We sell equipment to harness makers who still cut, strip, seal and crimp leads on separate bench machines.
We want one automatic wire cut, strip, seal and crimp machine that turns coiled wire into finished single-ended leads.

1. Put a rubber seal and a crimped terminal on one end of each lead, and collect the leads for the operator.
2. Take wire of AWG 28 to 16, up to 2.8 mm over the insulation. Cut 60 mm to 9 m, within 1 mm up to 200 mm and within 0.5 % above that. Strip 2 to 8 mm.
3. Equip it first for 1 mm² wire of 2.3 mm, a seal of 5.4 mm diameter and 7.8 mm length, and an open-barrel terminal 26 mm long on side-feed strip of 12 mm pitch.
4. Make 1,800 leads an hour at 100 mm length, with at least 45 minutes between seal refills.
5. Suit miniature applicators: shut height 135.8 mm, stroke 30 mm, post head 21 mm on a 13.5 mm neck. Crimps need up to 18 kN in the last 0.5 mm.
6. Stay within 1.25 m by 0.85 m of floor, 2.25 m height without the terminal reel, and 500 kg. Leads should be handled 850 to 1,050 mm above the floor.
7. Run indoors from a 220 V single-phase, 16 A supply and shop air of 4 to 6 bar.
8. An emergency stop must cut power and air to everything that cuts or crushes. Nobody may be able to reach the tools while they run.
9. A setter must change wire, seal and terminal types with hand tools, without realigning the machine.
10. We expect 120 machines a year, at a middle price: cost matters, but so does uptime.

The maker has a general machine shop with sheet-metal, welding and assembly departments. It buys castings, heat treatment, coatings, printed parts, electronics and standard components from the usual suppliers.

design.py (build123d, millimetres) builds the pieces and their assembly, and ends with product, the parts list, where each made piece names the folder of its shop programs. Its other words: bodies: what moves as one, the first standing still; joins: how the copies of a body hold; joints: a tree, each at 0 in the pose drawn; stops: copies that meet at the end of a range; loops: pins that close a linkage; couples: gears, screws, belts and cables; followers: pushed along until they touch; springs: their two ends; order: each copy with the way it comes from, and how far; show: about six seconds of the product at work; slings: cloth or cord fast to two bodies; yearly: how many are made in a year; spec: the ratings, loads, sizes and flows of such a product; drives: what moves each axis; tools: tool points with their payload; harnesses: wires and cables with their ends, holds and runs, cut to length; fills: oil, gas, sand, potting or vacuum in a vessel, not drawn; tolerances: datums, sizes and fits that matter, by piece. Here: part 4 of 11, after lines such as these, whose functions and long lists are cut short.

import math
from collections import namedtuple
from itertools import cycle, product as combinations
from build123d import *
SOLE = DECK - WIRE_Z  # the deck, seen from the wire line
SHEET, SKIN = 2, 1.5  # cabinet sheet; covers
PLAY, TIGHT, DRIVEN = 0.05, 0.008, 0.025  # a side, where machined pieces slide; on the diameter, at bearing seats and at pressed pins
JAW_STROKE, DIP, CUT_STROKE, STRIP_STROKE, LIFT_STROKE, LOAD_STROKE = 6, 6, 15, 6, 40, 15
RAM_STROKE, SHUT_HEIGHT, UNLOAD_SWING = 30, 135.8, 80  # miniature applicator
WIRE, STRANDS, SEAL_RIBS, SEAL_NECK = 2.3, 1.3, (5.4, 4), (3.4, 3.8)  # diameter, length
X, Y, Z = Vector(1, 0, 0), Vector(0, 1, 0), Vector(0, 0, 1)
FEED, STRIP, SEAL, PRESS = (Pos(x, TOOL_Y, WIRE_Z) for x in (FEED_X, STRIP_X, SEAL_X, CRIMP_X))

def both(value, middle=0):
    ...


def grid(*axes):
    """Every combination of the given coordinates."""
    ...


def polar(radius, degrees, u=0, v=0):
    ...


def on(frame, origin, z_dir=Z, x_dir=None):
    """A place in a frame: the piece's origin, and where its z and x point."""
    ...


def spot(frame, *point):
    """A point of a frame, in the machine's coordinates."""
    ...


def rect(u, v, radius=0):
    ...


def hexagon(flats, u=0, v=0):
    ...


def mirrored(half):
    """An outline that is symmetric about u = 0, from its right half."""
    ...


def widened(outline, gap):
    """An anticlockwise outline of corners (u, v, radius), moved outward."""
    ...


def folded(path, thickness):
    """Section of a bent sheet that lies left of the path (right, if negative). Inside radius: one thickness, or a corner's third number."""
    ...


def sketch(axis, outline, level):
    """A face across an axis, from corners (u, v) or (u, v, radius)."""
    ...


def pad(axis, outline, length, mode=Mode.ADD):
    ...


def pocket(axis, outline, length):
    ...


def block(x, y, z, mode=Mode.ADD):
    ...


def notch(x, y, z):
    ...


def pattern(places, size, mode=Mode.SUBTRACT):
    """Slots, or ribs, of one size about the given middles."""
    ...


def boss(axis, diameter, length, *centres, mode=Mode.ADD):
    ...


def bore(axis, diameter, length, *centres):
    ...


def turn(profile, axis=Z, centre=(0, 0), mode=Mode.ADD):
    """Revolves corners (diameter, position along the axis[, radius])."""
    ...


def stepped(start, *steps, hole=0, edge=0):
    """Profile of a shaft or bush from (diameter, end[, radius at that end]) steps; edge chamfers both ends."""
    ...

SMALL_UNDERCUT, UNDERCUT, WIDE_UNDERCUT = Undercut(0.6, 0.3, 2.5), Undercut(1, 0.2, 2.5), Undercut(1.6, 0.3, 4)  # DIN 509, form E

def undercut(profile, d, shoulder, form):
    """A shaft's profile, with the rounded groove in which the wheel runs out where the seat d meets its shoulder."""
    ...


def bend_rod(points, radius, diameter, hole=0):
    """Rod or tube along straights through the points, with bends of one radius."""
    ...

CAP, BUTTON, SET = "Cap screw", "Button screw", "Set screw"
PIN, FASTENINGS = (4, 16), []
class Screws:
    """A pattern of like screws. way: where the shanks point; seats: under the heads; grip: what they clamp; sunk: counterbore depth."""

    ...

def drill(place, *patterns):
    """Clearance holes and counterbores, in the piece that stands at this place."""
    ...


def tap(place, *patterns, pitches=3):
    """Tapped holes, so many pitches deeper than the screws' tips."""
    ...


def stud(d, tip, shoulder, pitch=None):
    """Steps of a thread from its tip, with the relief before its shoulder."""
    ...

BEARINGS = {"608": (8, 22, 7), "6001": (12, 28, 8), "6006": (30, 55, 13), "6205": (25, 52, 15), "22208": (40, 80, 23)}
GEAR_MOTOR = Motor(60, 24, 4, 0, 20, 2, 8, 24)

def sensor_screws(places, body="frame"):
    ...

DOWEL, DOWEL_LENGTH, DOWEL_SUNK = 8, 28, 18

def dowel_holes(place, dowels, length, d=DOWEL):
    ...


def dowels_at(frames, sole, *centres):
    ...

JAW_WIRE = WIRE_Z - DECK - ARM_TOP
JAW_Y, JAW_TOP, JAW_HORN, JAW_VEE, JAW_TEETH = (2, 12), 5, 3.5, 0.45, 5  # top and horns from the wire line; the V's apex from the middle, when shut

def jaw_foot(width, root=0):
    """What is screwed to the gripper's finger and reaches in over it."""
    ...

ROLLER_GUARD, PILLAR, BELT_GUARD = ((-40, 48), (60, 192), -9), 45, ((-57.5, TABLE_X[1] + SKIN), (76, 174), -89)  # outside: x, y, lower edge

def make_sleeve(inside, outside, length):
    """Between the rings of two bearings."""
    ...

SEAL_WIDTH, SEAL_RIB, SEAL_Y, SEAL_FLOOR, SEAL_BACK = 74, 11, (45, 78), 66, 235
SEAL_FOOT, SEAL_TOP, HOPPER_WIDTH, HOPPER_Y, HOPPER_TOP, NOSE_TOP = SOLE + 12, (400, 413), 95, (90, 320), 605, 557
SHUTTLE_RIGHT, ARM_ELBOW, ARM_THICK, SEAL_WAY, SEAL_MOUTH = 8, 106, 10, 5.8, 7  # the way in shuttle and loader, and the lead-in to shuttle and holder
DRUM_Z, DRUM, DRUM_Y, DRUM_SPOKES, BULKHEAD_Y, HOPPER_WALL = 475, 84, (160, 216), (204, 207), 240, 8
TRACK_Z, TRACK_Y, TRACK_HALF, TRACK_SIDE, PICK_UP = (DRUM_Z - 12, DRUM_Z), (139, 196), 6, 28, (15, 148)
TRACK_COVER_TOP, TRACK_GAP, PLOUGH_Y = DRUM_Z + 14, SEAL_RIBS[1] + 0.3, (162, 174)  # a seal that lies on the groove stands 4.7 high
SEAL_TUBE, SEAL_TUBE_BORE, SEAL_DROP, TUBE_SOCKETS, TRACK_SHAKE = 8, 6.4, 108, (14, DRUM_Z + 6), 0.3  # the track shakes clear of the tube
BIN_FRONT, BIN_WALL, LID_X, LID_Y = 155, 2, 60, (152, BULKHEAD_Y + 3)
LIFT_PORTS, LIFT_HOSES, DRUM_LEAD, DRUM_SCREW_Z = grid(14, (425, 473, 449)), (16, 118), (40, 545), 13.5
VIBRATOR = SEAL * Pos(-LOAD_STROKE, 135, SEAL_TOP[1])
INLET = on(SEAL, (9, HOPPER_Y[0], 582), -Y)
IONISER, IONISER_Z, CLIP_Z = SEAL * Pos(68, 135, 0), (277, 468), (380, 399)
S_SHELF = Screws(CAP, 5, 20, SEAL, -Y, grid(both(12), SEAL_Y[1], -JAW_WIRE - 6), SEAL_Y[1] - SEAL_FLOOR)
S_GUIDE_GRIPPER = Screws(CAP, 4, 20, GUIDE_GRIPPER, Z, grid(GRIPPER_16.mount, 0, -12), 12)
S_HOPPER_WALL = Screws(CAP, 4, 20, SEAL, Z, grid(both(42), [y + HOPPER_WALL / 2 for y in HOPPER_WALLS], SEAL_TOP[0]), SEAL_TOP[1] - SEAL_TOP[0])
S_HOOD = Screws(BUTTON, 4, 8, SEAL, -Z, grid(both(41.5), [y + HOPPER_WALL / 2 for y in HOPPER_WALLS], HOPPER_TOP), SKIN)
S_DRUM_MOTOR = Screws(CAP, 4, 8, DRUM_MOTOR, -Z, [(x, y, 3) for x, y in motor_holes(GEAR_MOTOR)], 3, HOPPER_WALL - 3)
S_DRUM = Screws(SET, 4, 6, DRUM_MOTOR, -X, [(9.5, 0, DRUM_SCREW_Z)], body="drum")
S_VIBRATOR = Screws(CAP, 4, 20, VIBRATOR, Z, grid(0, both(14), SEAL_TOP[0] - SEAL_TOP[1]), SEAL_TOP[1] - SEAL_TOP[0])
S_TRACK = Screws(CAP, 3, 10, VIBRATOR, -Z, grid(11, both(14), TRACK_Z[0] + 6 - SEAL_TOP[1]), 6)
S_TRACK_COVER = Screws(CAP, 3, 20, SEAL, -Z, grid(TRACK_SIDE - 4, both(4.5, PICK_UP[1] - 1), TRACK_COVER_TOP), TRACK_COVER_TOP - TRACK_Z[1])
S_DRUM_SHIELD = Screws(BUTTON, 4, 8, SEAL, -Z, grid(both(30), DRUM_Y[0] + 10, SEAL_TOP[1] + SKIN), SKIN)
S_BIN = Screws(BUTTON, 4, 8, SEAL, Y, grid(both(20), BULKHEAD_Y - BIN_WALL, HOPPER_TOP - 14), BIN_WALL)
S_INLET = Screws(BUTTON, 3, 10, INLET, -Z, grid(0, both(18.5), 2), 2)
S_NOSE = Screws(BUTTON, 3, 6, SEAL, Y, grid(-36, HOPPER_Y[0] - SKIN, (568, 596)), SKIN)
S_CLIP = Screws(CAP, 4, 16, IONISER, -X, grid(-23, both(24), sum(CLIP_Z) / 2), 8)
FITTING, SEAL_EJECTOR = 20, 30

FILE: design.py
def make_push_fitting(length):
    with BuildPart() as part:
        turn(stepped(-4, (5, 0), (8, length), hole=2))
        pad(Z, hexagon(8), (0, 7))
        bore(Z, 2, (0, 7))
        bore(Z, 4, (length - 14, length))  # push-in 4
    return part.part


def make_seal_ejector():
    fitting = make_push_fitting(SEAL_EJECTOR)
    with BuildPart() as part:
        add(fitting)
        bore(Y, 3, 8, (0, 11))  # exhaust
    return part.part


def make_gripper_shelf():
    with BuildPart() as part:
        block(40, (-19, SEAL_FLOOR), (-JAW_WIRE - 12, -JAW_WIRE))
        drill(SEAL, S_GUIDE_GRIPPER)
        tap(SEAL, S_SHELF)
    return part.part


GUIDE_FRONT, GUIDE_BORE, GUIDE_FUNNEL = -16, WIRE + 0.2, 9  # the halves are changed with the wire


def guide_half():
    """With its fellow it closes to a funnel that leads the wire's end into the seal."""
    front, face, top = GUIDE_FRONT, JAW_STROKE + 0.1, JAW_WIRE + 9
    jaw_foot((front, 5))
    pad(X, [(front, 68), (front + 10, 68), (front + 10, 73), (front + 6, 73, 3.2), (front + 6, top), (front, top)], (face, face + 9))
    turn([(0, front), (GUIDE_FUNNEL, front), (GUIDE_BORE, front + (GUIDE_FUNNEL - GUIDE_BORE) / 2), (GUIDE_BORE, front + 6), (0, front + 6)], Y, (JAW_STROKE, JAW_WIRE), Mode.SUBTRACT)


def make_right_guide_half():
    with BuildPart() as part:
        guide_half()
    return part.part


def make_left_guide_half():
    with BuildPart() as part:
        guide_half()
        mirror(about=Plane.YZ, mode=Mode.REPLACE)
    return part.part


# The seals go through two formed stainless tubes, whose ends butt in a union. The upper one lifts out to clear a jam
TUBE_JOINT, SEAL_TUBE_TOP, TUBE_UNION = (-LOAD_STROKE, SEAL_DROP, 120), 525, (14, 34)
SEAL_TUBE_BEND = math.dist(TUBE_JOINT[:2], PICK_UP) / 2
SEAL_TUBE_WAY = [(*PICK_UP, TUBE_SOCKETS[1] + TRACK_SHAKE), (*PICK_UP, SEAL_TUBE_TOP), (*TUBE_JOINT[:2], SEAL_TUBE_TOP), TUBE_JOINT]
LOADER_TUBE_WAY = [TUBE_JOINT, (*TUBE_JOINT[:2], LIFT_STROKE), (-LOAD_STROKE, TUBE_SOCKETS[0], LIFT_STROKE)]


def make_seal_tube():
    with BuildPart() as part:
        bend_rod(SEAL_TUBE_WAY, SEAL_TUBE_BEND, SEAL_TUBE, SEAL_TUBE_BORE)
    return part.part


def make_loader_tube():
    with BuildPart() as part:
        bend_rod(LOADER_TUBE_WAY, SEAL_TUBE_BEND, SEAL_TUBE, SEAL_TUBE_BORE)
    return part.part


def make_tube_union():
    d, end = TUBE_UNION[0], TUBE_UNION[1] / 2
    with BuildPart() as part:
        turn(stepped(-end, (d - 1, 1.5 - end), (d - 4, 3 - end), (d, end - 3), (d - 4, end - 1.5), (d - 1, end), hole=SEAL_TUBE - 0.08))  # push-in 8
    return part.part


def hopper_wall(y):
    pad(Y, mirrored([(HOPPER_WIDTH / 2 - SKIN, SEAL_TOP[1]), (HOPPER_WIDTH / 2 - SKIN, HOPPER_TOP - SKIN, 2)]), (y, y + HOPPER_WALL))
    tap(SEAL, S_HOPPER_WALL, S_HOOD)


def make_hopper_front():
    x, _, z = spot(SEAL.inverse() * INLET, 0, 0, 0)
    with BuildPart() as part:
        hopper_wall(HOPPER_Y[0])
        pocket(Y, rect(both(24, x), both(14, z), 3.2), (HOPPER_Y[0], HOPPER_Y[0] + HOPPER_WALL))
        bore(Y, 10, (HOPPER_Y[0], HOPPER_Y[0] + HOPPER_WALL), *LIFT_PORTS)
        tap(SEAL, S_INLET, S_NOSE)
    return part.part


def make_hopper_bulkhead():
    with BuildPart() as part:
        hopper_wall(BULKHEAD_Y)
        bore(Y, GEAR_MOTOR.spigot, (BULKHEAD_Y, BULKHEAD_Y + HOPPER_WALL), (0, DRUM_Z))
        bore(Y, 8, (BULKHEAD_Y, BULKHEAD_Y + HOPPER_WALL), DRUM_LEAD)
        drill(SEAL, S_DRUM_MOTOR)
        tap(SEAL, S_BIN)
    return part.part


def make_hopper_hood():
    """With its cheeks it slides off to the back."""
    front, back = HOPPER_Y
    with BuildPart() as part:
        pad(X, folded([(front, HOPPER_TOP), (back, HOPPER_TOP), (back, SEAL_TOP[1])], -SKIN), HOPPER_WIDTH - 2 * SKIN)
        pocket(Z, widened(rect(LID_X, LID_Y, 5), 0.3), (HOPPER_TOP - SKIN, HOPPER_TOP))
        drill(SEAL, S_HOOD)
    return part.part


def make_hopper_lid():
    """It lies flush in the hood, over the bin."""
    thick = (HOPPER_TOP - SKIN, HOPPER_TOP)
    with BuildPart() as part:
        pad(Z, rect(LID_X, LID_Y, 5), thick)
        bore(Z, 20, thick, (0, LID_Y[0] + 22))  # for a finger
    return part.part


def make_hopper_cheek():  # welded on, as the hood is too deep for the brake
    front, back = HOPPER_Y
    with BuildPart() as part:
        pad(X, [(front, SEAL_TOP[1]), (back, SEAL_TOP[1]), (back, HOPPER_TOP, 2 * SKIN), (front, HOPPER_TOP)], SKIN)
    return part.part


def make_hopper_nose():
    half, bend, front = HOPPER_WIDTH / 2, 2 * SKIN, SEAL_Y[0] + 2
    with BuildPart() as part:
        pad(Z, folded([(-half, HOPPER_Y[0]), (-half, front), (half, front), (half, HOPPER_Y[0])], SKIN), (SEAL_TOP[1], NOSE_TOP - bend))
        roof, tab = [(front, NOSE_TOP - 10), (front, NOSE_TOP)], (bend - half, -28)
        pad(X, folded([*roof, (HOPPER_Y[0] - 4, NOSE_TOP)], -SKIN), HOPPER_WIDTH - 2 * bend)
        pad(X, folded([*roof, (HOPPER_Y[0] - SKIN, NOSE_TOP), (HOPPER_Y[0] - SKIN, HOPPER_TOP - 3)], -SKIN), tab)
        block((tab[1] + SKIN, half - bend), (HOPPER_Y[0] - 5, HOPPER_Y[0] - 0.3), (NOSE_TOP - SKIN, NOSE_TOP))
        drill(SEAL, S_NOSE)
    return part.part


def make_seal_drum():
    """Along its motor's axis. It is open at both ends; spokes and vanes stay a seal's length from the fixed edges."""
    (front, back), spokes, vanes = ([BULKHEAD_Y + HOPPER_WALL - y for y in ys] for ys in (DRUM_Y, DRUM_SPOKES, (PLOUGH_Y[1], DRUM_SPOKES[1])))
    with BuildPart() as part:
        turn(stepped(back, (DRUM, front), hole=DRUM - 4))
        turn([(8.35, 9), (19, 9), (19, spokes[0]), (0, spokes[0]), (0, GEAR_MOTOR.reach + 1), (8.35, GEAR_MOTOR.reach + 1)])
        pattern([Rot(0, 0, 120 * k) * Pos(24, 0, sum(spokes) / 2) for k in range(3)], (33, 6, spokes[0] - spokes[1]), Mode.ADD)
        pattern([Rot(0, 0, 60 * k) * Pos(36.5, 0, sum(vanes) / 2) for k in range(6)], (9, 2, vanes[0] - vanes[1]), Mode.ADD)
        bore(X, S_DRUM.d + 1, (0, 10), (0, DRUM_SCREW_Z))  # for a heat-set insert
    return part.part


def seal_store(inset):
    """A throat behind the drum, which widens forward over it."""
    throat, low, top = DRUM_Y[1] + 1, DRUM_Z - DRUM / 2, HOPPER_TOP - SKIN + 2 * inset
    side = [(throat, low), (BULKHEAD_Y, low + 22), (BULKHEAD_Y, top), (BIN_FRONT, top), (BIN_FRONT, 568), (throat, DRUM_Z + DRUM / 2 + 3)]
    front = [(-8, low), (8, low), (35, low + 22), (35, top), (-44, top), (-44, DRUM_Z + 10), (-35, low + 22)]
    with BuildPart() as part:
        pad(X, widened([(*corner, 0) for corner in side], -inset), HOPPER_WIDTH)
        pad(Y, widened([(*corner, 0) for corner in front], -inset), HOPPER_Y, Mode.INTERSECT)
    return part.part

def make_seal_bin():
    """With the drum it holds 0.55 l, about 2000 seals. They run out through the window until the drum is filled to its upper edge."""
    outside, inside, wall, top = seal_store(0), seal_store(BIN_WALL), (DRUM_Y[1] + 1, DRUM_Y[1] + 1 + BIN_WALL), HOPPER_TOP - SKIN
    with BuildPart() as part:
        add(outside)
        boss(Y, DRUM + 2, wall, (0, DRUM_Z))  # shuts the drum's back
        block(LID_X, (LID_Y[0] - 2, BIN_FRONT), (top - 3, top))  # ledge for the lid
        add(inside, mode=Mode.SUBTRACT)
        pocket(Y, mirrored([(9, DRUM_Z - 37), (32, DRUM_Z - 18), (32, TRACK_Z[0] - 1)]), wall)
        bore(Y, 21, (wall[0], BULKHEAD_Y), (0, DRUM_Z))
        drill(SEAL, S_BIN)
    return part.part


def make_drum_shield():
    """It shuts the drum's front, and parts the seals' room from the mains wiring."""
    face = DRUM_Y[0] - 1
    with BuildPart() as part:
        pad(X, folded([(face + 18, SEAL_TOP[1] + SKIN), (face, SEAL_TOP[1] + SKIN), (face, DRUM_Z + DRUM / 2 + 1)], SKIN), DRUM + 4)
        pocket(Y, rect(both(TRACK_HALF + 1.5, PICK_UP[0]), (TRACK_Z[0] - 1.5, TRACK_COVER_TOP + 1.5), 1.5), (face - SKIN, face))
        drill(SEAL, S_DRUM_SHIELD)
    return part.part


def make_vibrator():
    high = TRACK_Z[0] - SEAL_TOP[1]
    with BuildPart() as part:
        block(40, 44, (0, 16))
        block(32, 36, (16, high - 10))
        block(36, 44, (high - 10, high))
        tap(VIBRATOR, S_VIBRATOR, S_TRACK, pitches=1)
    return part.part


def track_groove(width):
    """Its round end is centred on the jet."""
    return rect(both(width / 2, PICK_UP[0]), (PICK_UP[1] - width / 2, TRACK_Y[1] + width), width / 2)


def make_seal_track():
    (low, top), (left, right), (front, back), head = TRACK_Z, both(TRACK_HALF, PICK_UP[0]), TRACK_Y, DRUM_Y[0] - 5
    with BuildPart() as part:
        pad(Z, [(left, front), (TRACK_SIDE, front), (TRACK_SIDE, head), (right, head, 3.2), (right, back), (left, back)], TRACK_Z)
        pad(Z, [(-10, 116), (left, 116), (right, front), (right, head), (left + 1, head + 3), (left, head + 3), (left, head - 1, 3.2), (-10, head - 1)], (low, low + 6))
        pocket(Z, track_groove(SEAL_NECK[0] + 0.2), (top - SEAL_NECK[1] - 0.7, top))  # the seals hang in it by their ribs
        bore(Z, 1.5, TRACK_Z, PICK_UP)  # the jet
        bore(Z, 5, (low, low + 5.5), PICK_UP)  # M5
        drill(SEAL, S_TRACK)
        tap(SEAL, S_TRACK_COVER)
    return part.part


def make_track_cover():
    (left, right), head, low = both(TRACK_HALF, PICK_UP[0]), DRUM_Y[0] - 5, TRACK_Z[1]
    with BuildPart() as part:
        pad(Z, [(left, TRACK_Y[0]), (TRACK_SIDE, TRACK_Y[0]), (TRACK_SIDE, head), (right, head, 3.2), (right, PLOUGH_Y[1]), (left, PLOUGH_Y[0])], (low, TRACK_COVER_TOP))
        pocket(Z, track_groove(SEAL_WAY + 0.4), (low, low + TRACK_GAP))
        bore(Z, SEAL_WAY + 0.2, (low, TRACK_COVER_TOP), PICK_UP)
        bore(Z, SEAL_TUBE + 2 * TRACK_SHAKE, (TUBE_SOCKETS[1], TRACK_COVER_TOP), PICK_UP)
        drill(SEAL, S_TRACK_COVER)
    return part.part


def make_mains_inlet():
    with BuildPart() as part:
        pad(Z, [(-30, -15, 3), (0, -23.5, 5), (30, -15, 3), (30, 15, 3), (0, 23.5, 5), (-30, 15, 3)], (0, 2))
        pad(Z, rect(47.6, 27.6, 3.2), (-24, 0))
        notch((-3, 19), 23, (-15, 2))
        block((-22, -9), 20, (2, 5))  # switch
        drill(INLET, S_INLET)
    return part.part


def make_mains_plug():
    with BuildPart() as part:
        block((-3, 19), 23.04, (-15, 2))
        pad(X, mirrored([(14, 2), (14, 28, 4), (7, 44)]), (-3, 19))
        turn([(0, 44), (13, 44), (9, 58), (0, 58)], Z, (8, 0))
    return part.part


def make_ioniser():
    with BuildPart() as part:
        pad(Z, rect(21, 28, 6), IONISER_Z)
        fillet(part.edges().group_by(Axis.Z)[-1], 3)
        block((10, 21), 14, (CLIP_Z[0] - 16, CLIP_Z[0]))
    return part.part


def make_ioniser_clip():
    with BuildPart() as part:
        block((-31, -23), 60, CLIP_Z)
        pad(Z, rect((-31, 20), 36, 4), CLIP_Z)
        pocket(Z, rect(21 - PLAY, 28 - PLAY, 6), CLIP_Z)
        drill(IONISER, S_CLIP)
    return part.part


# ---------------------------------------------------------------- press
FRAME_LEFT, FRAME_HALF, COLUMN_RIGHT, FRAME_Y, THROAT_Y, FRAME_WALL = -124, 57.5, 35, (18, 225), 95, 14
CAST_STOCK, DRAFT, CORE_PRINT, SEAT_Y, GUIDE_BACK, FOOT_LEDGE = 6, 1, 40, 84, 50, 21  # the frame is parted at x = 0
CAST_FILLET, THROAT_FILLET, STEP_FILLET = 4, 6, 2.5  # as cast, and as the cutters leave them
BOLSTER_Z, HEAD_Z, GUIDE_TOP, BASE_FRONT, PRESS_FLANGE = (-60, -40), (162, 281), 305, -18, 20
FRAME_ROOM = (FRAME_LEFT - 40, FRAME_HALF + 40), (BASE_FRONT - 20, FRAME_Y[1] + 20)  # the cutters run out this far
CRANK_Z, THROW, LINK, CRANK_PIN, WRIST_PIN, LINK_Y = 230, RAM_STROKE / 2, 45, 25, 16, (-5, 17)
WRIST_Z, LINK_EYE = CRANK_Z + THROW - LINK, 30
RAM_HALF, RAM_Z, FRONT_PLATE, T_SLOT = 42, (160, 300), 12, (14, 22, 7)
RAM_FACE = BOLSTER_Z[1] + SHUT_HEIGHT + RAM_STROKE
WORM_CENTRES, WORM_Y, CHAMBER, CHAMBER_Y, MOTOR_FLANGE = 45, 155, 76, 115, 12
CRANK = on(PRESS, (0, 0, CRANK_Z), Y, Z)  # its z runs back along the shaft, its x toward the pin
WORM = PRESS * Pos(-WORM_CENTRES, WORM_Y, 0)
MOTOR_Z = HEAD_Z[1] + MOTOR_FLANGE
PRESS_MOTOR = WORM * Pos(0, 0, MOTOR_Z)
FRONT_BEARING_Y, REAR_BEARING_Y, WHEEL_Y, WORM_BEARING_Z, FLAG_Y = 31, 195, (120, 180), (178, 265), (238, 248)
CRANK_NUT, CRANK_END, COVER_Y_END, O_RING_Y, KEY = 20, (262, 274), (REAR_BEARING_Y - 6, FRAME_Y[1] + 10), (216, 220), (10, 8, 56)
COVER_SIDE, CRANK_GUARD_WALL, CRANK_GUARD_PLAY, WORM_FIT, NEEDLE_BEARING = 86, 2.8, 0.2, 0.011, (15, 21, 12)  # the worm's upper seat is k5
# At 20 kN the shaft bends with 116 MPa and tilts 5 minutes in the main bearing, which aligns itself to 90, and carries 25 of its 90 kN
JOURNAL, MAIN_SEAT, MAIN_WIDTH = BEARINGS["22208"]
CRANK_SEAL = 52
RING_LEAD, RING_LEAD_ANGLE, RING_LEAD_ROUND = 3, 20, 2  # the chamber's mouth leads the cover's O-ring in, by ISO 3601-2
CHAMBER_MOUTH = CHAMBER + 2 * RING_LEAD * math.tan(math.radians(RING_LEAD_ANGLE))
CRANK_BORES = [(MAIN_SEAT + 2, FRONT_BEARING_Y - 1), (MAIN_SEAT - 3 * TIGHT, FRONT_BEARING_Y + MAIN_WIDTH), (MAIN_SEAT - 8, FRONT_BEARING_Y + MAIN_WIDTH + 3),
               (56, CHAMBER_Y - 12), (CRANK_SEAL - 5, CHAMBER_Y - 7), (CRANK_SEAL, CHAMBER_Y), (CHAMBER, FRAME_Y[1])]  # from the front: diameter, end
WORM_BORES = [(55 - TIGHT, WORM_BEARING_Z[1]), (46, 205), (35, WORM_BEARING_Z[0] + NEEDLE_BEARING[2]), (NEEDLE_BEARING[1] - 2 * TIGHT, WORM_BEARING_Z[0]), (17, 168)]  # from the top; the worm slides in its needle bearing
GIB_X = 49.5
GIBS = [PRESS * Pos(x, 0, 0) for x in both(GIB_X)]
SWITCH_COVER_X, SWITCH_COVER_TOP, SWITCH_COVER_Y = (-130, -FRAME_HALF - 0.5), HEAD_Z[1] + SKIN, FRAME_Y[0] - PILLAR - SKIN
LAMP_SWITCH, COVER_PILLAR = on(PRESS, (-81, SWITCH_COVER_Y, 259), -Y), on(PRESS, (-74, FRAME_Y[0], 170), -Y)
LAMP_BASE, NIPPLE_AT, OIL_PLUGS = (-74, 2, SWITCH_COVER_TOP), (0, 25), [(-54, 215), (-WORM_CENTRES, 173)]  # level, drain
OIL_FILLER, PRESS_EYE = (33, 130, HEAD_Z[1]), (-42, 70, HEAD_Z[1])
# With the ram up, the grease gun reaches two flush nipples from above: one feeds both bushes and the link's seat, the other the ram's sliding faces
GREASE_WAY, GREASE_GROOVE, GREASE_Y, GREASE_Z, LINK_HEAD = 4, 0.6, -11.5, (200, 255, 290), 21
FLUSH_NIPPLES = [PRESS * Pos(0, sum(LINK_Y) / 2, CRANK_Z + THROW + LINK_HEAD), PRESS * Pos(0, GREASE_Y, RAM_Z[1])]
TOP_SENSOR = on(PRESS, (31, COVER_Y_END[1], CRANK_Z - 9), Y, Z)
APPLICATOR_X, APPLICATOR_Y, APPLICATOR_BASE = (-60, 32), (-16, 48), (BOLSTER_Z[1], BOLSTER_Z[1] + 12)
TOE_CLAMPS = [PRESS * Pos(x, 35, BOLSTER_Z[1]) * Rot(0, 0, a) for x, a in zip(APPLICATOR_X, (180, 0))]
# The applicator slides in between two pins and up to two more, before it is clamped
BOLSTER_DOWELS = [*grid(both((APPLICATOR_X[1] - APPLICATOR_X[0] + DOWEL + PLAY) / 2, sum(APPLICATOR_X) / 2), 8), *grid((-32, 4), APPLICATOR_Y[1] + DOWEL / 2)]
S_PRESS_FOOT = Screws(CAP, 10, 40, PRESS, -Z, grid((FRAME_LEFT - 11, FRAME_HALF + 11), (10, 200), SOLE + PRESS_FLANGE), PRESS_FLANGE)
PRESS_DOWELS = dowels_at([PRESS], SOLE, (FRAME_LEFT - 10, 170), (FRAME_HALF + 10, 40))
S_BOLSTER = Screws(CAP, 8, 25, PRESS, -Z, grid((-48, 20), (-3, 58), BOLSTER_Z[1] - 9), 11, 9)
S_FRONT_PLATE = Screws(CAP, 6, 55, GIBS, Y, grid(0, -FRAME_Y[0] - 6, (178, 227, 276)), 2 * FRAME_Y[0] + 6, 6)
S_COUPLER = Screws(CAP, 6, 16, PRESS, Y, grid(both(14), -FRAME_Y[0] - 4, 171), 4 + PLAY, 6, "ram")
# The sprung depressor runs ahead of the punches. From 18 of the ram's stroke its foot takes the jaws down, and at 21 the seal's neck is between the open wings.
# From 22, with the wings caught in the punch's flare, its heel takes the shear down under the seal's ribs. At 24 it lands on the shear's guide, with the lead on the barrels' floors.
# The throat reaches the wings at 24.5, and they curl from 27. The spring gives 350 to 480 N, of which the carrier's tab takes 180
DEPRESSOR_Y, DEPRESSOR_ROD, DEPRESSOR_SPIGOT, DEPRESSOR_FOOT, DEPRESSOR_DWELL, DEPRESSOR_TRAVEL = (-FRAME_Y[0] - 26, -FRAME_Y[0] - 10), 10, 12, 12, 6, 8
DEPRESSOR_AXIS, DEPRESSOR_LOW, DEPRESSOR_SPRING = sum(DEPRESSOR_Y) / 2, JAW_TOP + RAM_STROKE - DIP - DEPRESSOR_DWELL, (10.6, 19.5, 73)  # spring: inside, outside, fitted length
DEPRESSOR_COLLAR = DEPRESSOR_LOW + DEPRESSOR_FOOT + 4
DEPRESSOR_Z, DEPRESSOR_PIN_Z = (DEPRESSOR_COLLAR + DEPRESSOR_SPRING[2], RAM_Z[0] - 3), 137
DEPRESSOR = PRESS * Pos(0, DEPRESSOR_AXIS, 0)
S_DEPRESSOR = Screws(CAP, 5, 25, PRESS, Y, grid(both(9.5), DEPRESSOR_Y[0], (134, 149)), DEPRESSOR_Y[1] - DEPRESSOR_Y[0], body="ram")
S_REAR_COVER = Screws(CAP, 6, 16, CRANK, -Z, grid(both(32), both(32), FRAME_Y[1] + 4), 4, 6)
S_CRANK_GUARD = [Screws(BUTTON, 4, 8, CRANK, Y * -side, [(0, side * (COVER_SIDE / 2 + CRANK_GUARD_WALL), FRAME_Y[1] + 5)], CRANK_GUARD_WALL) for side in (1, -1)]
S_FLANGE = Screws(CAP, 8, 25, WORM, -Z, grid((-56, 61), both(56), MOTOR_Z), MOTOR_FLANGE)
S_PRESS_MOTOR = Screws(CAP, 6, 16, PRESS_MOTOR, Z, [(*polar(50, a), -6) for a in (45, 135, 225, 315)], 6, 6)  # IEC 80 B14
S_FLAG = Screws(SET, 4, 6, CRANK, X, [(-18, 0, sum(FLAG_Y) / 2)], sunk=2, body="crank")
S_TOP_SENSOR = sensor_screws(TOP_SENSOR)
S_SWITCH_COVER = Screws(BUTTON, 3, 6, COVER_PILLAR, -Z, [(0, 0, PILLAR + SKIN)], SKIN)
S_SWITCH_SIDE = Screws(BUTTON, 4, 8, PRESS, -Z, grid((-112, -80), 28, SWITCH_COVER_TOP), SKIN)
S_TOE = Screws(CAP, 6, 25, TOE_CLAMPS, -Z, [(6, 0, 18)], 18)


def drawn(outline, length):
    """Extrudes from the parting both ways, with draft."""
    face = sketch(X, outline, 0)
    for end in length:
        extrude(face if face.normal_at().X * end > 0 else -face, abs(end), taper=DRAFT)


def frame_casting():
    """As the pattern shapes it, with stock on the faces that are machined."""
    stock, base, throat = CAST_STOCK, BASE_FRONT - 1, THROAT_Y - 1
    (front, back), (sole, top), (bed, brow) = (FRAME_Y[0] - stock, FRAME_Y[1] + stock), (SOLE - stock, HEAD_Z[1] + stock), (BOLSTER_Z[0] + stock, HEAD_Z[0] - stock)
    guide, crown, ledge = GUIDE_BACK + stock, GUIDE_TOP + stock, SOLE + PRESS_FLANGE + stock
    with BuildPart() as part:
        drawn([(base, sole, 4), (back, sole, 4), (back, top, 4), (front, top, 4), (front, brow, 4), (throat, brow, 14), (throat, bed, 14), (base, bed, 4)], (FRAME_LEFT, FRAME_HALF))
        pocket(Y, [(COLUMN_RIGHT, BOLSTER_Z[0] - 1, 8), (90, BOLSTER_Z[0] - 3), (90, HEAD_Z[0] + 3), (COLUMN_RIGHT, HEAD_Z[0] + 1, 8)], (THROAT_Y - 20, back))
        drawn([(front, top - 20), (guide + 10, top - 20), (guide + 10, top), (guide, top, CAST_FILLET), (guide, crown, 4), (front, crown, 4)], (-FRAME_HALF - CAST_FILLET + 0.5, FRAME_HALF))
        pocket(Y, [(-FRAME_HALF, top - 1, CAST_FILLET), (FRAME_LEFT, top - 1), (FRAME_LEFT, crown), (-FRAME_HALF, crown)], (front, guide + 10))
        drawn(rect((base, back), (sole, ledge + 12), 4), (FRAME_LEFT - FOOT_LEDGE, FRAME_HALF + FOOT_LEDGE))
        for wall, edge in ((FRAME_LEFT, FRAME_LEFT - 40), (FRAME_HALF, FRAME_HALF + 40)):
            pocket(Y, [(wall, ledge, CAST_FILLET), (edge, ledge - 1), (edge, ledge + 20), (wall, ledge + 20)], (base, back))
    return part.part


def frame_core():
    """The rooms in base, column and head, with the prints through sole and rear window."""
    wall, left = FRAME_WALL, FRAME_LEFT + FRAME_WALL
    front, column, back, sole, floor, roof = BASE_FRONT + wall, THROAT_Y + wall, FRAME_Y[1] - wall, SOLE - CORE_PRINT, BOLSTER_Z[0] - 24, HEAD_Z[0] - 8
    low, high = HEAD_Z[0] + 16, HEAD_Z[1] - 26
    with BuildPart() as window:
        drawn(rect((back - 20, FRAME_Y[1] + CORE_PRINT), (60, 130), 12), (-55, 10))
        fillet(window.edges().group_by(Axis.X)[0] + window.edges().group_by(Axis.X)[-1], 8)
    with BuildPart() as head:
        pad(X, [(0, low), (column + 6, low, 6), (column + 6, roof - 10), (back - 8, roof - 10), (back - 8, high, 16), (0, high)], (left + 2, -WORM_CENTRES - 32))
        ends = [head.faces().sort_by(axis)[0] for axis in (Axis.Y, Axis.Z)]
        fillet([e for k in (0, -1) for e in head.edges().group_by(Axis.X)[k] if not any(e in end.edges() for end in ends)], 8)
    with BuildPart() as part:
        drawn([(front, sole, 10), (back, sole, 10), (back, roof, 10), (column, roof, 10), (column, floor, 10), (front, floor, 10)], (left, COLUMN_RIGHT - wall))
        fillet(part.edges().group_by(Axis.X)[0] + part.edges().group_by(Axis.X)[-1], 5)
        add([window.part, head.part])
    return part.part


def frame_faces():
    """The machined faces: the side from which each is cut, and the box that goes."""
    wide, deep, far = *FRAME_ROOM, 30
    return [(-Z, wide, deep, (SOLE - far, SOLE)), (Y, wide, (FRAME_Y[1], deep[1]), (SOLE - far, GUIDE_TOP + far)), (Z, wide, deep, (GUIDE_TOP, GUIDE_TOP + far)),
            (Z, (wide[0], -FRAME_HALF), deep, (HEAD_Z[1], GUIDE_TOP + far)), (-Y, wide, (deep[0], FRAME_Y[0]), (HEAD_Z[0] - far, GUIDE_TOP + far))]


def frame_steps():
    """The machined faces that end in a fillet (throat, motor seat, ledges): the axis along which each is cut, the section that goes, and its length."""
    wide, deep, ledge = *FRAME_ROOM, SOLE + PRESS_FLANGE
    return [(X, [(deep[0], BOLSTER_Z[0]), (SEAT_Y, BOLSTER_Z[0], THROAT_FILLET), (SEAT_Y, HEAD_Z[0], THROAT_FILLET), (deep[0], HEAD_Z[0])], wide),
            (X, [(GUIDE_BACK, HEAD_Z[1], STEP_FILLET), (deep[1], HEAD_Z[1]), (deep[1], GUIDE_TOP + 30), (GUIDE_BACK, GUIDE_TOP + 30)], wide),
            *[(Y, [(wall, ledge, STEP_FILLET), (edge, ledge), (edge, ledge + 50), (wall, ledge + 50)], deep) for wall, edge in zip((FRAME_LEFT, FRAME_HALF), wide)]]


FRAME_DRILLINGS = [  # mouth, way, drill and its depth, thread and its depth
    ((*NIPPLE_AT, GUIDE_TOP), -Z, 5, 38, 6, 8), *[((x, FRAME_Y[1], z), -Y, 8.8, FRAME_Y[1] - WORM_Y, 9.73, 11) for x, z in OIL_PLUGS],  # M6, G1/8
    (OIL_FILLER, -Z, 8.8, 42, 9.73, 11), (PRESS_EYE, -Z, 8.5, 22, 10, 18),  # G1/8; M10, for an eye bolt
    (spot(PRESS.inverse() * COVER_PILLAR, 0, 0, 0), Y, 2.5, 10, 3, 9)]


def make_press_frame():
    casting, core = frame_casting(), frame_core()
    with BuildPart() as part:
        add(casting)
        add(core, mode=Mode.SUBTRACT)
        for _, *box in frame_faces():
            notch(*box)
        for step in frame_steps():
            pocket(*step)
        # crank and worm bores, and the ways for grease and oil
        *bores, _, end = stepped(FRAME_Y[0], *CRANK_BORES)
        turn([*bores, (CHAMBER, FRAME_Y[1] - RING_LEAD, RING_LEAD_ROUND), (CHAMBER_MOUTH, FRAME_Y[1]), end], Y, (0, CRANK_Z), Mode.SUBTRACT)
        turn(stepped(HEAD_Z[1], *WORM_BORES), Z, (-WORM_CENTRES, WORM_Y), Mode.SUBTRACT)
        for at, way, d, depth, tapped, tap_depth in FRAME_DRILLINGS:
            with Locations(Plane(at, z_dir=way)):
                for diameter, length in ((d, depth), (tapped, tap_depth))[:2 if tapped else 1]:
                    Cylinder(diameter / 2, length, align=(Align.CENTER, Align.CENTER, Align.MIN), mode=Mode.SUBTRACT)
        tap(PRESS, *frame_screws())
        drill(PRESS, S_PRESS_FOOT)
        dowel_holes(PRESS, PRESS_DOWELS, (SOLE, SOLE + PRESS_FLANGE))
    return part.part


def frame_screws():
    return S_BOLSTER, S_FRONT_PLATE, S_REAR_COVER, S_FLANGE, S_SWITCH_SIDE, S_UNLOADER, S_SOCKET


WHEEL_SEAT, WHEEL_HUB, KEYWAY_DEPTHS, KEY_Y = 35, 52, (5, 3.3), sum(WHEEL_Y) / 2  # keyed shaft 35: the key's depth in shaft and hub
CRANK_SEATS = [(25 - PLAY, REAR_BEARING_Y + 15), (25 + TIGHT, WHEEL_Y[1] - 1), (WHEEL_SEAT + TIGHT, WHEEL_Y[0]),
               (JOURNAL - PLAY, FRONT_BEARING_Y + MAIN_WIDTH + 1), (JOURNAL + 2 * TIGHT, FRONT_BEARING_Y)]  # from the rear: diameter, end
CRANK_WEB, CRANK_SHOULDER, KEYWAY_FLOOR, FLAG_FLAT, CRANK_FLATS = (60, FRAME_Y[0] + 1), FLAG_Y[1] - 1, WHEEL_SEAT / 2 - KEYWAY_DEPTHS[0], 12, 15


def crank_profile(seats):
    return stepped(CRANK_END[1], (18, CRANK_END[0]), *stud(CRANK_NUT, CRANK_END[0], CRANK_SHOULDER, 1.5), *seats, (JOURNAL + 8, FRONT_BEARING_Y - 1, 1), CRANK_WEB, edge=1)  # M20 x 1.5


def make_crankshaft():
    (width, _, length), web = KEY, CRANK_WEB[1]
    pin = stepped(LINK_Y[0], (CRANK_PIN - PLAY, web), (CRANK_PIN + 2.8, web + 3), edge=1)
    with BuildPart() as part:
        turn(undercut(crank_profile(CRANK_SEATS), *CRANK_SEATS[-1], UNDERCUT))
        for side in (1, -1):
            notch(20, (side * CRANK_FLATS / 2, side * 10), CRANK_END)  # to turn it by hand
        turn(undercut(pin, CRANK_PIN - PLAY, web, WIDE_UNDERCUT), Z, (THROW, 0))
        pocket(X, rect(width - 2 * TIGHT, both(length / 2, KEY_Y), width / 2 - TIGHT), (KEYWAY_FLOOR, WHEEL_SEAT))
        notch((-13, -FLAG_FLAT), 12, FLAG_Y)
    return part.part


def make_key(width, height, length):
    with BuildPart() as part:
        pad(X, rect(width, length, width / 2), (0, height))
    return part.part


MODULE, PRESSURE_ANGLE, BACKLASH, WORM_STARTS, WHEEL_TEETH, LEAD_ANGLE, WHEEL_FACE = 2.25, 20, 0.2, 2, 29, 11, both(10, WORM_Y)  # right hand
AXIAL_PITCH = math.pi * MODULE / math.cos(math.radians(LEAD_ANGLE))
FLANK = math.atan(math.tan(math.radians(PRESSURE_ANGLE)) / math.cos(math.radians(LEAD_ANGLE)))  # in the worm's axial section, in radians
WORM_LEAD, WHEEL_PITCH = WORM_STARTS * AXIAL_PITCH, WHEEL_TEETH * AXIAL_PITCH / math.pi
WORM_PITCH = 2 * WORM_CENTRES - WHEEL_PITCH
WHEEL_TIP, WHEEL_ROOT, WORM_TIP, WORM_ROOT = (round(d + k * MODULE, 1) for d in (WHEEL_PITCH, WORM_PITCH) for k in (2, -2.5))
WHEEL_RIM = WHEEL_TIP + MODULE / 2  # beside the throat
MESH_Z = CRANK_Z + WHEEL_TEETH / 4 % 1 * AXIAL_PITCH  # a tooth of the wheel lies in a groove of the worm here


def groove_width(d):
    return AXIAL_PITCH / 2 + (d - WORM_PITCH) * math.tan(FLANK)


def gap_edge(radius, offset, side):
    """How far round the worm's thread sweeps the wheel at this radius and this offset from its middle plane, in degrees."""
    reach, swept = math.sqrt((WORM_CENTRES - WHEEL_ROOT / 2) ** 2 - offset ** 2), []
    widest = math.acos(min(1, (WORM_CENTRES - reach) / radius))
    for angle in (widest * k / 100 for k in range(-100, 101)):
        across = WORM_CENTRES - radius * math.cos(angle)
        flank = side * (AXIAL_PITCH - groove_width(2 * math.hypot(across, offset)) + BACKLASH) / 2 + WORM_LEAD * math.atan2(offset, across) / math.tau
        swept.append(side * (angle + (flank - radius * math.sin(angle)) / (WHEEL_PITCH / 2)))
    return side * math.degrees(max(swept))


def wheel_gap():
    """The room between two teeth, on +x: the envelope of the worm's thread, which therefore bears along a line."""
    sections = []
    for offset in ((WHEEL_FACE[1] - WORM_Y + 0.3) * k / 3 for k in range(-3, 4)):
        root = WORM_CENTRES - math.sqrt((WORM_CENTRES - WHEEL_ROOT / 2) ** 2 - offset ** 2)
        radii = [root + (WHEEL_RIM / 2 + 0.2 - root) * share for share in (0, 0.08, 0.25, 0.5, 0.75, 1)]
        left, right = ([Vector(*polar(r, gap_edge(r, offset, side)), WORM_Y + offset) for r in radii] for side in (-1, 1))
        sections.append(Wire([Edge.make_spline(left), Edge.make_line(left[-1], right[-1]), Edge.make_spline(right[::-1]), Edge.make_line(right[0], left[0])]))
    return Solid.make_loft(sections)


def worm_groove():
    """One turn of one start, from +x at z = 0."""
    section = [(d / 2, 0, side * groove_width(d) / 2) for d, side in ((WORM_ROOT, -1), (WORM_TIP + 1, -1), (WORM_TIP + 1, 1), (WORM_ROOT, 1))]
    return Solid.sweep(Face(Wire.make_polygon(section)), Edge.make_helix(WORM_LEAD, WORM_LEAD, WORM_PITCH / 2), is_frenet=True)


def wheel_blank():
    """Hub and rim; the throat follows the worm's root."""
    (start, end), throat = WHEEL_FACE, WORM_CENTRES - WHEEL_TIP / 2
    turn(stepped(WHEEL_Y[0], (WHEEL_HUB, start), (WHEEL_RIM, end), (WHEEL_HUB, WHEEL_Y[1]), hole=WHEEL_SEAT, edge=1))
    with Locations((0, 0, WORM_Y)):
        Torus(WORM_CENTRES, throat, mode=Mode.SUBTRACT)


def make_worm_wheel():
    """Throated, in aluminium bronze. Mean flank pressure by DIN 3996: 440 MPa at 59 N m, 540 at the 90 of a full crimp (600 with shock)
    and 630 at the 125 of the press's rating, where this bronze bears 660."""
    gap = wheel_gap()
    with BuildPart() as part:
        wheel_blank()
        for k in range(WHEEL_TEETH):
            add(Rot(0, 0, (k + 0.5) * 360 / WHEEL_TEETH) * gap, mode=Mode.SUBTRACT, clean=False)
        notch((0, WHEEL_SEAT / 2 + KEYWAY_DEPTHS[1]), KEY[0], WHEEL_Y)
    return part.part


SLEEVE_NOSE = 3


def make_nosed_sleeve(inside, outside, length):
    """Its nose bears on the rear bearing's inner ring alone."""
    with BuildPart() as part:
        turn(stepped(length, (32, length - SLEEVE_NOSE, 0.8), (outside, 0), hole=inside, edge=0.3))
    return part.part


def make_wheel_spacer():
    return make_nosed_sleeve(25.2, 44, REAR_BEARING_Y - WHEEL_Y[1])


SEAL_SLEEVE = (25, JOURNAL - PLAY, FLAG_Y[0] - REAR_BEARING_Y - BEARINGS["6205"][2])


def make_seal_sleeve():
    """The rear lip seal runs on it; the shaft's nut clamps flag, sleeve, bearing, spacer and wheel."""
    return make_nosed_sleeve(*SEAL_SLEEVE)


def make_circlip(inside, outside, thick):
    with BuildPart() as part:
        turn(stepped(0, (outside, thick), hole=inside))
        notch((0, outside), 0.2 * inside, (0, thick))
        bore(Z, 2, (0, thick), *[polar((inside + outside) / 4, a) for a in both(17)])
    return part.part


def make_o_ring(inside, cord):
    with BuildPart() as part:
        Torus((inside + cord) / 2, cord / 2)
    return part.part


WORM_THREAD, WORM_NECK, WORM_TOP = (WORM_BEARING_Z[0] + NEEDLE_BEARING[2] + 1, CRANK_Z + 11.5), (WORM_ROOT - 0.1, CRANK_Z + 17), MOTOR_Z - 8
WORM_CONE = 5  # above the neck, clear of the wheel's tips
WORM_SEATS = [(NEEDLE_BEARING[0] - TIGHT, WORM_BEARING_Z[0], WORM_THREAD[0]), (30 + WORM_FIT, WORM_BEARING_Z[1], WORM_BEARING_Z[1] + BEARINGS["6006"][2])]
WORM_CIRCLIP, MOTOR_BORE, MOTOR_KEYWAY, MOTOR_KEYWAY_END = (28.6, 1.6), (19, MOTOR_Z - 40.5), rect((0, 12.3), 6, 0.8), MOTOR_Z - 38  # keyed hub 19


def worm_blank():
    (seat, low, shoulder), (neck, neck_end) = WORM_SEATS[0], WORM_NECK
    turn([(0, low), (seat - 1, low), (seat, low + 0.5), (seat, shoulder), (WORM_TIP - 2 * MODULE, shoulder), (WORM_TIP, shoulder + MODULE), (WORM_TIP, WORM_THREAD[1]), (neck, WORM_THREAD[1]), (neck, neck_end), (0, neck_end)])


def worm_head():
    (seat, collar, clip), (groove, width), neck_end = WORM_SEATS[1], WORM_CIRCLIP, WORM_NECK[1]
    turn([(0, neck_end), (30 - 2 * WORM_CONE, neck_end), (30, neck_end + WORM_CONE), *stepped(collar - 4, (30, collar - 4), (36, collar), (seat, clip), (groove, clip + width), (30 - PLAY, WORM_TOP - 0.5))[2:-1],
          (29, WORM_TOP), (MOTOR_BORE[0], WORM_TOP), MOTOR_BORE, (0, MOTOR_BORE[1] - 3.4)])


def make_worm():
    """The motor's shaft goes into its upper end. Its thread runs down to the lower bearing, so that it can be screwed in past the wheel."""
    groove = worm_groove()
    with BuildPart() as part:
        worm_blank()
        for k in range(math.floor((WORM_THREAD[0] - MESH_Z - WORM_LEAD) / AXIAL_PITCH), math.ceil((WORM_THREAD[1] - MESH_Z) / AXIAL_PITCH) + 1):
            add(Pos(0, 0, MESH_Z + k * AXIAL_PITCH) * groove, mode=Mode.SUBTRACT)
        worm_head()
        pocket(Z, MOTOR_KEYWAY, (MOTOR_KEYWAY_END, MOTOR_Z))
    return part.part


def make_needle_bearing():
    inside, outside, width = NEEDLE_BEARING
    return make_sleeve(inside + 0.02, outside, width)


def make_rear_cover():
    (nose, face), back, seat = COVER_Y_END, FRAME_Y[1], 52 - TIGHT
    with BuildPart() as part:
        pad(Z, rect(COVER_SIDE, COVER_SIDE, 10), (back, face))
        turn([(0, nose), (CHAMBER - 2, nose), *stepped(nose + 1, (CHAMBER - PLAY, O_RING_Y[0]), (CHAMBER - 4.8, O_RING_Y[1]), (CHAMBER - PLAY, back))[1:]])
        turn(stepped(nose, (seat, REAR_BEARING_Y - 2.15), (55, REAR_BEARING_Y), (seat, REAR_BEARING_Y + 15), (45, face - 7), (CRANK_SEAL, face)), mode=Mode.SUBTRACT)  # circlip 52
        drill(CRANK, S_REAR_COVER)
        tap(CRANK, S_TOP_SENSOR, *S_CRANK_GUARD)
    return part.part


def make_crank_guard():
    """It keeps fingers from flag and nut, and comes off for turning the press by hand."""
    rim, end, inside, outside = FRAME_Y[1] + 0.5, CRANK_END[1] + 3, COVER_SIDE + 2 * CRANK_GUARD_PLAY, COVER_SIDE + 2 * CRANK_GUARD_WALL
    with BuildPart() as part:
        pad(Z, rect(outside, outside, 12.5), (rim, end + CRANK_GUARD_WALL))
        fillet(part.edges().group_by(Axis.Z)[-1], 2.5)
        pocket(Z, rect(inside, inside, 10), (rim, end))
        notch((-outside, -30), (23, 35), (rim, COVER_Y_END[1] + 10))  # for the switch's lead
        drill(CRANK, *S_CRANK_GUARD)
    return part.part


def make_crank_flag():
    with BuildPart() as part:
        boss(Z, 38, FLAG_Y)
        pad(Z, mirrored([(15, 11.5), (5, 24, 10), (5, 37, 2)]), (FLAG_Y[1] - 4, FLAG_Y[1]))
        bore(Z, 25, FLAG_Y)
        bore(X, S_FLAG.d, (-20, 0), (0, sum(FLAG_Y) / 2))
    return part.part


def make_motor_flange():
    with BuildPart() as part:
        pad(Z, rect((-65, 70), 130, 10), (-MOTOR_FLANGE, 0))
        boss(Z, 55 - PLAY, (WORM_BEARING_Z[1] + 13 - MOTOR_Z, -MOTOR_FLANGE))
        turn(stepped(-20, (47, -3.5), (80, 0)), mode=Mode.SUBTRACT)  # IEC 80 B14 input
        drill(PRESS_MOTOR, S_FLANGE, S_PRESS_MOTOR)
    return part.part


FINS, COWL, TERMINAL_BOX, MOTOR_PADS = (50, 173), (200, 232), (95, 165), grid(both(38), (86, 122))
# To turn the press with the power off, one hand lifts the brake's lever and the other turns a key of 8 in the motor's shaft, through the cowl: 12 N m back a full jam out
FAN_SHAFT, BRAKE_LEVER, BRAKE_HANDLE = 15, Pos(0, 0, COWL[0] + 14) * Rot(0, 0, 70), ((6, (48, 92)), (14, (92, 116)))


def make_press_motor():
    """Flange face on z = 0, shaft down."""
    core, over = 118, 138
    with BuildPart() as part:
        with BuildSketch(Plane.XY.offset(FINS[0])):
            with PolarLocations(0, 2, angular_range=180):
                with GridLocations(10, 0, 10, 1):
                    Rectangle(3, over)
            Circle(72, mode=Mode.INTERSECT)
            Circle(core / 2)
        extrude(amount=FINS[1] - FINS[0])
        turn([(0, -3), (80, -3), (80, 0), (120, 0), (120, 10), (104, 12), (106, 22, 12), (128, 38, 12), (130, FINS[0]), (0, FINS[0])])
        pad(Z, rect(over, over, 50), (FINS[1], COWL[0]))
        block(100, over, (FINS[1], COWL[0] - 1))  # lugs of the end shield
        turn(stepped(COWL[0], (102, COWL[0] + 4), (84, COWL[0] + 8), (102, COWL[0] + 21)))  # the brake, under the cowl: springs set it, and its coil frees it
        pad(Y, rect(84, TERMINAL_BOX, 8), (50, 108))
        turn(stepped(-42, (22, -50), (19, -62), hole=9), X, (88, 125))  # gland
        turn(stepped(-3, (19.2, 10), (70.4, 120), (FAN_SHAFT + 0.2, COWL[1])), mode=Mode.SUBTRACT)
        with Locations(BRAKE_LEVER * Rot(0, 90, 0)):  # the brake's hand release and its grip
            for d, (start, end) in BRAKE_HANDLE:
                with Locations((0, 0, (start + end) / 2)):
                    Cylinder(d / 2, end - start)
        boss(Y, 12, (-63, -40), *MOTOR_PADS)  # for feet, where the motor stands on them
        bore(Y, 6, (-63, -53), *MOTOR_PADS)
        tap(PRESS_MOTOR, S_PRESS_MOTOR, pitches=0.5)
    return part.part


def make_fan_cowl():
    with BuildPart() as part:
        loft([sketch(Z, rect(size, size, 0.4 * size), z) for size, z in ((126, COWL[0]), (117, COWL[1] - 4), (112, COWL[1]))], ruled=True)
        bore(Z, 108, (COWL[0], COWL[1] - 3))
        pattern(grid((-36, -24, -12, 12, 24, 36), both(19), COWL[1]), (7, 32, 8))  # air inlet
        bore(Z, 11, COWL)  # for the key
        pattern([BRAKE_LEVER * Pos(60, 0, -2)], (30, 8, 26))  # for the brake's lever
        with Locations(*[Rot(0, 0, a) * Pos(67, 0, COWL[0] + 5) * Rot(0, 90, 0) for a in (45, 135, 225, 315)]):
            Cylinder(4, 6)  # the heads of its four screws
    return part.part


def make_press_motor_shaft():
    with BuildPart() as part:
        turn(stepped(-40, (19, 10.2), (70, 119.8), (FAN_SHAFT, COWL[1] - 5), edge=0.5))
        pocket(Z, hexagon(8), (COWL[1] - 17, COWL[1]))
        pad(X, rect(6, (-36, -4), 3), (6, 12))  # its key
        chamfer(part.faces().filter_by(Axis.X).sort_by(Axis.X)[-1].edges(), 0.4)
    return part.part


def make_link():
    big, small, middle = LINK_HEAD, LINK_EYE / 2, (0, sum(LINK_Y) / 2)
    lean = -math.degrees(math.asin((big - small) / LINK))
    with BuildPart() as part:
        pad(Y, mirrored([polar(small, lean, 0, -LINK), polar(big, lean)]), LINK_Y)
        boss(Y, 2 * big, LINK_Y)
        boss(Y, 2 * small, LINK_Y, (0, -LINK))
        bore(Y, CRANK_PIN + 4 - DRIVEN, LINK_Y)
        bore(Y, WRIST_PIN + 4 - DRIVEN, LINK_Y, (0, -LINK))
        bore(Z, GREASE_WAY, (-LINK - small, 0), middle)
        bore(Z, 6, (0, big), middle)  # M6
    return part.part


def make_link_bush(d):
    """The groove leads the grease round the pin, from hole to hole."""
    length = LINK_Y[1] - LINK_Y[0]
    with BuildPart() as part:
        turn(stepped(0, (d + 4, length), hole=d))
        bore(Z, d + 2 * GREASE_GROOVE, both(1.25, length / 2))
        bore(Y, GREASE_WAY, d + 5, (0, length / 2))
    return part.part


def make_wrist_pin():
    with BuildPart() as part:
        turn(stepped(-FRAME_Y[0] + 0.5, (WRIST_PIN + DRIVEN, LINK_Y[0] - 0.5), (WRIST_PIN - PLAY, LINK_Y[1]), edge=0.6))
    return part.part

def make_ram():
    seat, flank, side = LINK_EYE / 2 + PLAY, math.radians(35), RAM_HALF - 4.5
    apex = WRIST_Z - seat / math.sin(flank)
    with BuildPart() as part:
        block(2 * RAM_HALF, 2 * (FRAME_Y[0] - PLAY), RAM_Z)
        room = mirrored([(0, apex, seat), (side, apex + side / math.tan(flank), 10), (side, WRIST_Z + LINK + LINK_HEAD + 5, 12)])
        pocket(Y, room, (LINK_Y[0] - 0.3, FRAME_Y[0]))  # the link swings here, and thrusts on the round seat
        bore(Y, WRIST_PIN, 2 * FRAME_Y[0], (0, WRIST_Z))
        # the way to the link's nipple, and the drillings and grooves to gibs and front plate
        (low, level, high), front = GREASE_Z, PLAY - FRAME_Y[0]
        bore(Z, 10, (CRANK_Z, RAM_Z[1]), (0, sum(LINK_Y) / 2))
        bore(Z, GREASE_WAY + 1, (level - 4, RAM_Z[1]), (0, GREASE_Y))
        bore(Z, 6, (RAM_Z[1] - 8, RAM_Z[1]), (0, GREASE_Y))  # M6
        bore(X, GREASE_WAY, 2 * RAM_HALF, (GREASE_Y, level + 10))
        bore(Y, GREASE_WAY - 1, (front, GREASE_Y), (0, level))
        for way in (-1, 1):
            pocket(X, rect(both(2.5, GREASE_Y), (low, high), 2.5), (way * (RAM_HALF - GREASE_GROOVE), way * RAM_HALF))
        pocket(Y, rect(2 * RAM_HALF - 16, both(2.5, level), 2.5), (front, front + GREASE_GROOVE))
        tap(PRESS, S_COUPLER)
    return part.part


def make_gib():
    with BuildPart() as part:
        block(2 * (GIB_X - RAM_HALF - PLAY), 2 * FRAME_Y[0], (HEAD_Z[0], GUIDE_TOP))
        drill(GIBS[0], S_FRONT_PLATE)
    return part.part


def make_front_plate():
    thick = (-FRAME_Y[0] - FRONT_PLATE, -FRAME_Y[0])
    with BuildPart() as part:
        block(2 * FRAME_HALF, thick, (HEAD_Z[0], GUIDE_TOP))
        pocket(Y, rect(52, (HEAD_Z[0] - 10, 183), 5.5), thick)
        drill(PRESS, S_FRONT_PLATE)
    return part.part


def make_rating_plate():
    face = -FRAME_Y[0] - FRONT_PLATE
    with BuildPart() as part:
        pad(Y, rect(74, (231, 278), 2), (face - 0.5, face))
    return part.part


def make_ram_coupler():
    front, low = (-FRAME_Y[0] - 10, -FRAME_Y[0] + PLAY), RAM_FACE - 12.5
    with BuildPart() as part:
        block(28, (front[0], 16), (low, RAM_Z[0]))
        pad(Y, mirrored([(14, low), (14, RAM_Z[0], 5.5), (25, RAM_Z[0], 4.5), (25, 181, 4.5)]), front)
        pocket(Y, mirrored([(T_SLOT[0] / 2, low), (T_SLOT[0] / 2, RAM_FACE - T_SLOT[2]), (T_SLOT[1] / 2, RAM_FACE - T_SLOT[2]), (T_SLOT[1] / 2, RAM_FACE)]), 60)  # for the applicator's post
        drill(PRESS, S_COUPLER)
        tap(PRESS, S_DEPRESSOR)
    return part.part


def make_wire_depressor():
    """The foot stands over the jaws, and its heel over the carrier shear."""
    low, top, front, heel = DEPRESSOR_LOW, DEPRESSOR_LOW + DEPRESSOR_FOOT, DEPRESSOR_AXIS - 11, CUTOFF_Y[0] + 5.5
    with BuildPart() as part:
        pad(Z, rect(22, (front, heel), 2), (low, low + 6))
        pad(Z, rect(22, (front, DEPRESSOR_AXIS + 14), 2), (low, top))
        bore(Z, DEPRESSOR_SPIGOT, (low, top), (0, DEPRESSOR_AXIS))
    return part.part


def depressor_rod_profile(stock=0, *corner):
    return stepped(DEPRESSOR_Z[1], (DEPRESSOR_ROD - PLAY + stock, DEPRESSOR_COLLAR, *corner), (20, DEPRESSOR_LOW + DEPRESSOR_FOOT), (DEPRESSOR_SPIGOT + DRIVEN + stock, DEPRESSOR_LOW + 0.5), edge=0.5 + stock / 2)


def make_depressor_rod():
    with BuildPart() as part:
        turn(undercut(depressor_rod_profile(), DEPRESSOR_ROD - PLAY, DEPRESSOR_COLLAR, SMALL_UNDERCUT))
        bore(Y, PIN[0] - DRIVEN, DEPRESSOR_ROD + 2, (0, DEPRESSOR_PIN_Z))
    return part.part


def make_depressor_guide():
    """The rod's cross pin rides in the slot: it holds the spring's preload, and keeps the foot from turning."""
    half = PIN[0] / 2
    with BuildPart() as part:
        block(28, DEPRESSOR_Y, DEPRESSOR_Z)
        bore(Z, DEPRESSOR_ROD, DEPRESSOR_Z, (0, DEPRESSOR_AXIS))
        pocket(Y, rect(PIN[0] + 2 * PLAY, (DEPRESSOR_PIN_Z - half, DEPRESSOR_PIN_Z + DEPRESSOR_TRAVEL + half), half), (DEPRESSOR_Y[0], DEPRESSOR_AXIS))
        drill(PRESS, S_DEPRESSOR)
    return part.part


def make_bolster():
    """Its thickness sets the shut height: it is ground to a gauge, with the ram at bottom centre."""
    with BuildPart() as part:
        block((APPLICATOR_X[0] - 18, APPLICATOR_X[1] + 18), (BASE_FRONT + 1, 70), BOLSTER_Z)
        bore(Z, DOWEL - DRIVEN, BOLSTER_Z, *BOLSTER_DOWELS)
        drill(PRESS, S_BOLSTER)
        tap(PRESS, S_TOE)
    return part.part


def make_toe_clamp():
    with BuildPart() as part:
        pad(Y, [(11, 0), (15, 0), (15, 18), (-3.5, 18), (-3.5, 12), (0.5, 12), (0.5, 2), (11, 2)], 24)
        drill(TOE_CLAMPS[0], S_TOE)
    return part.part
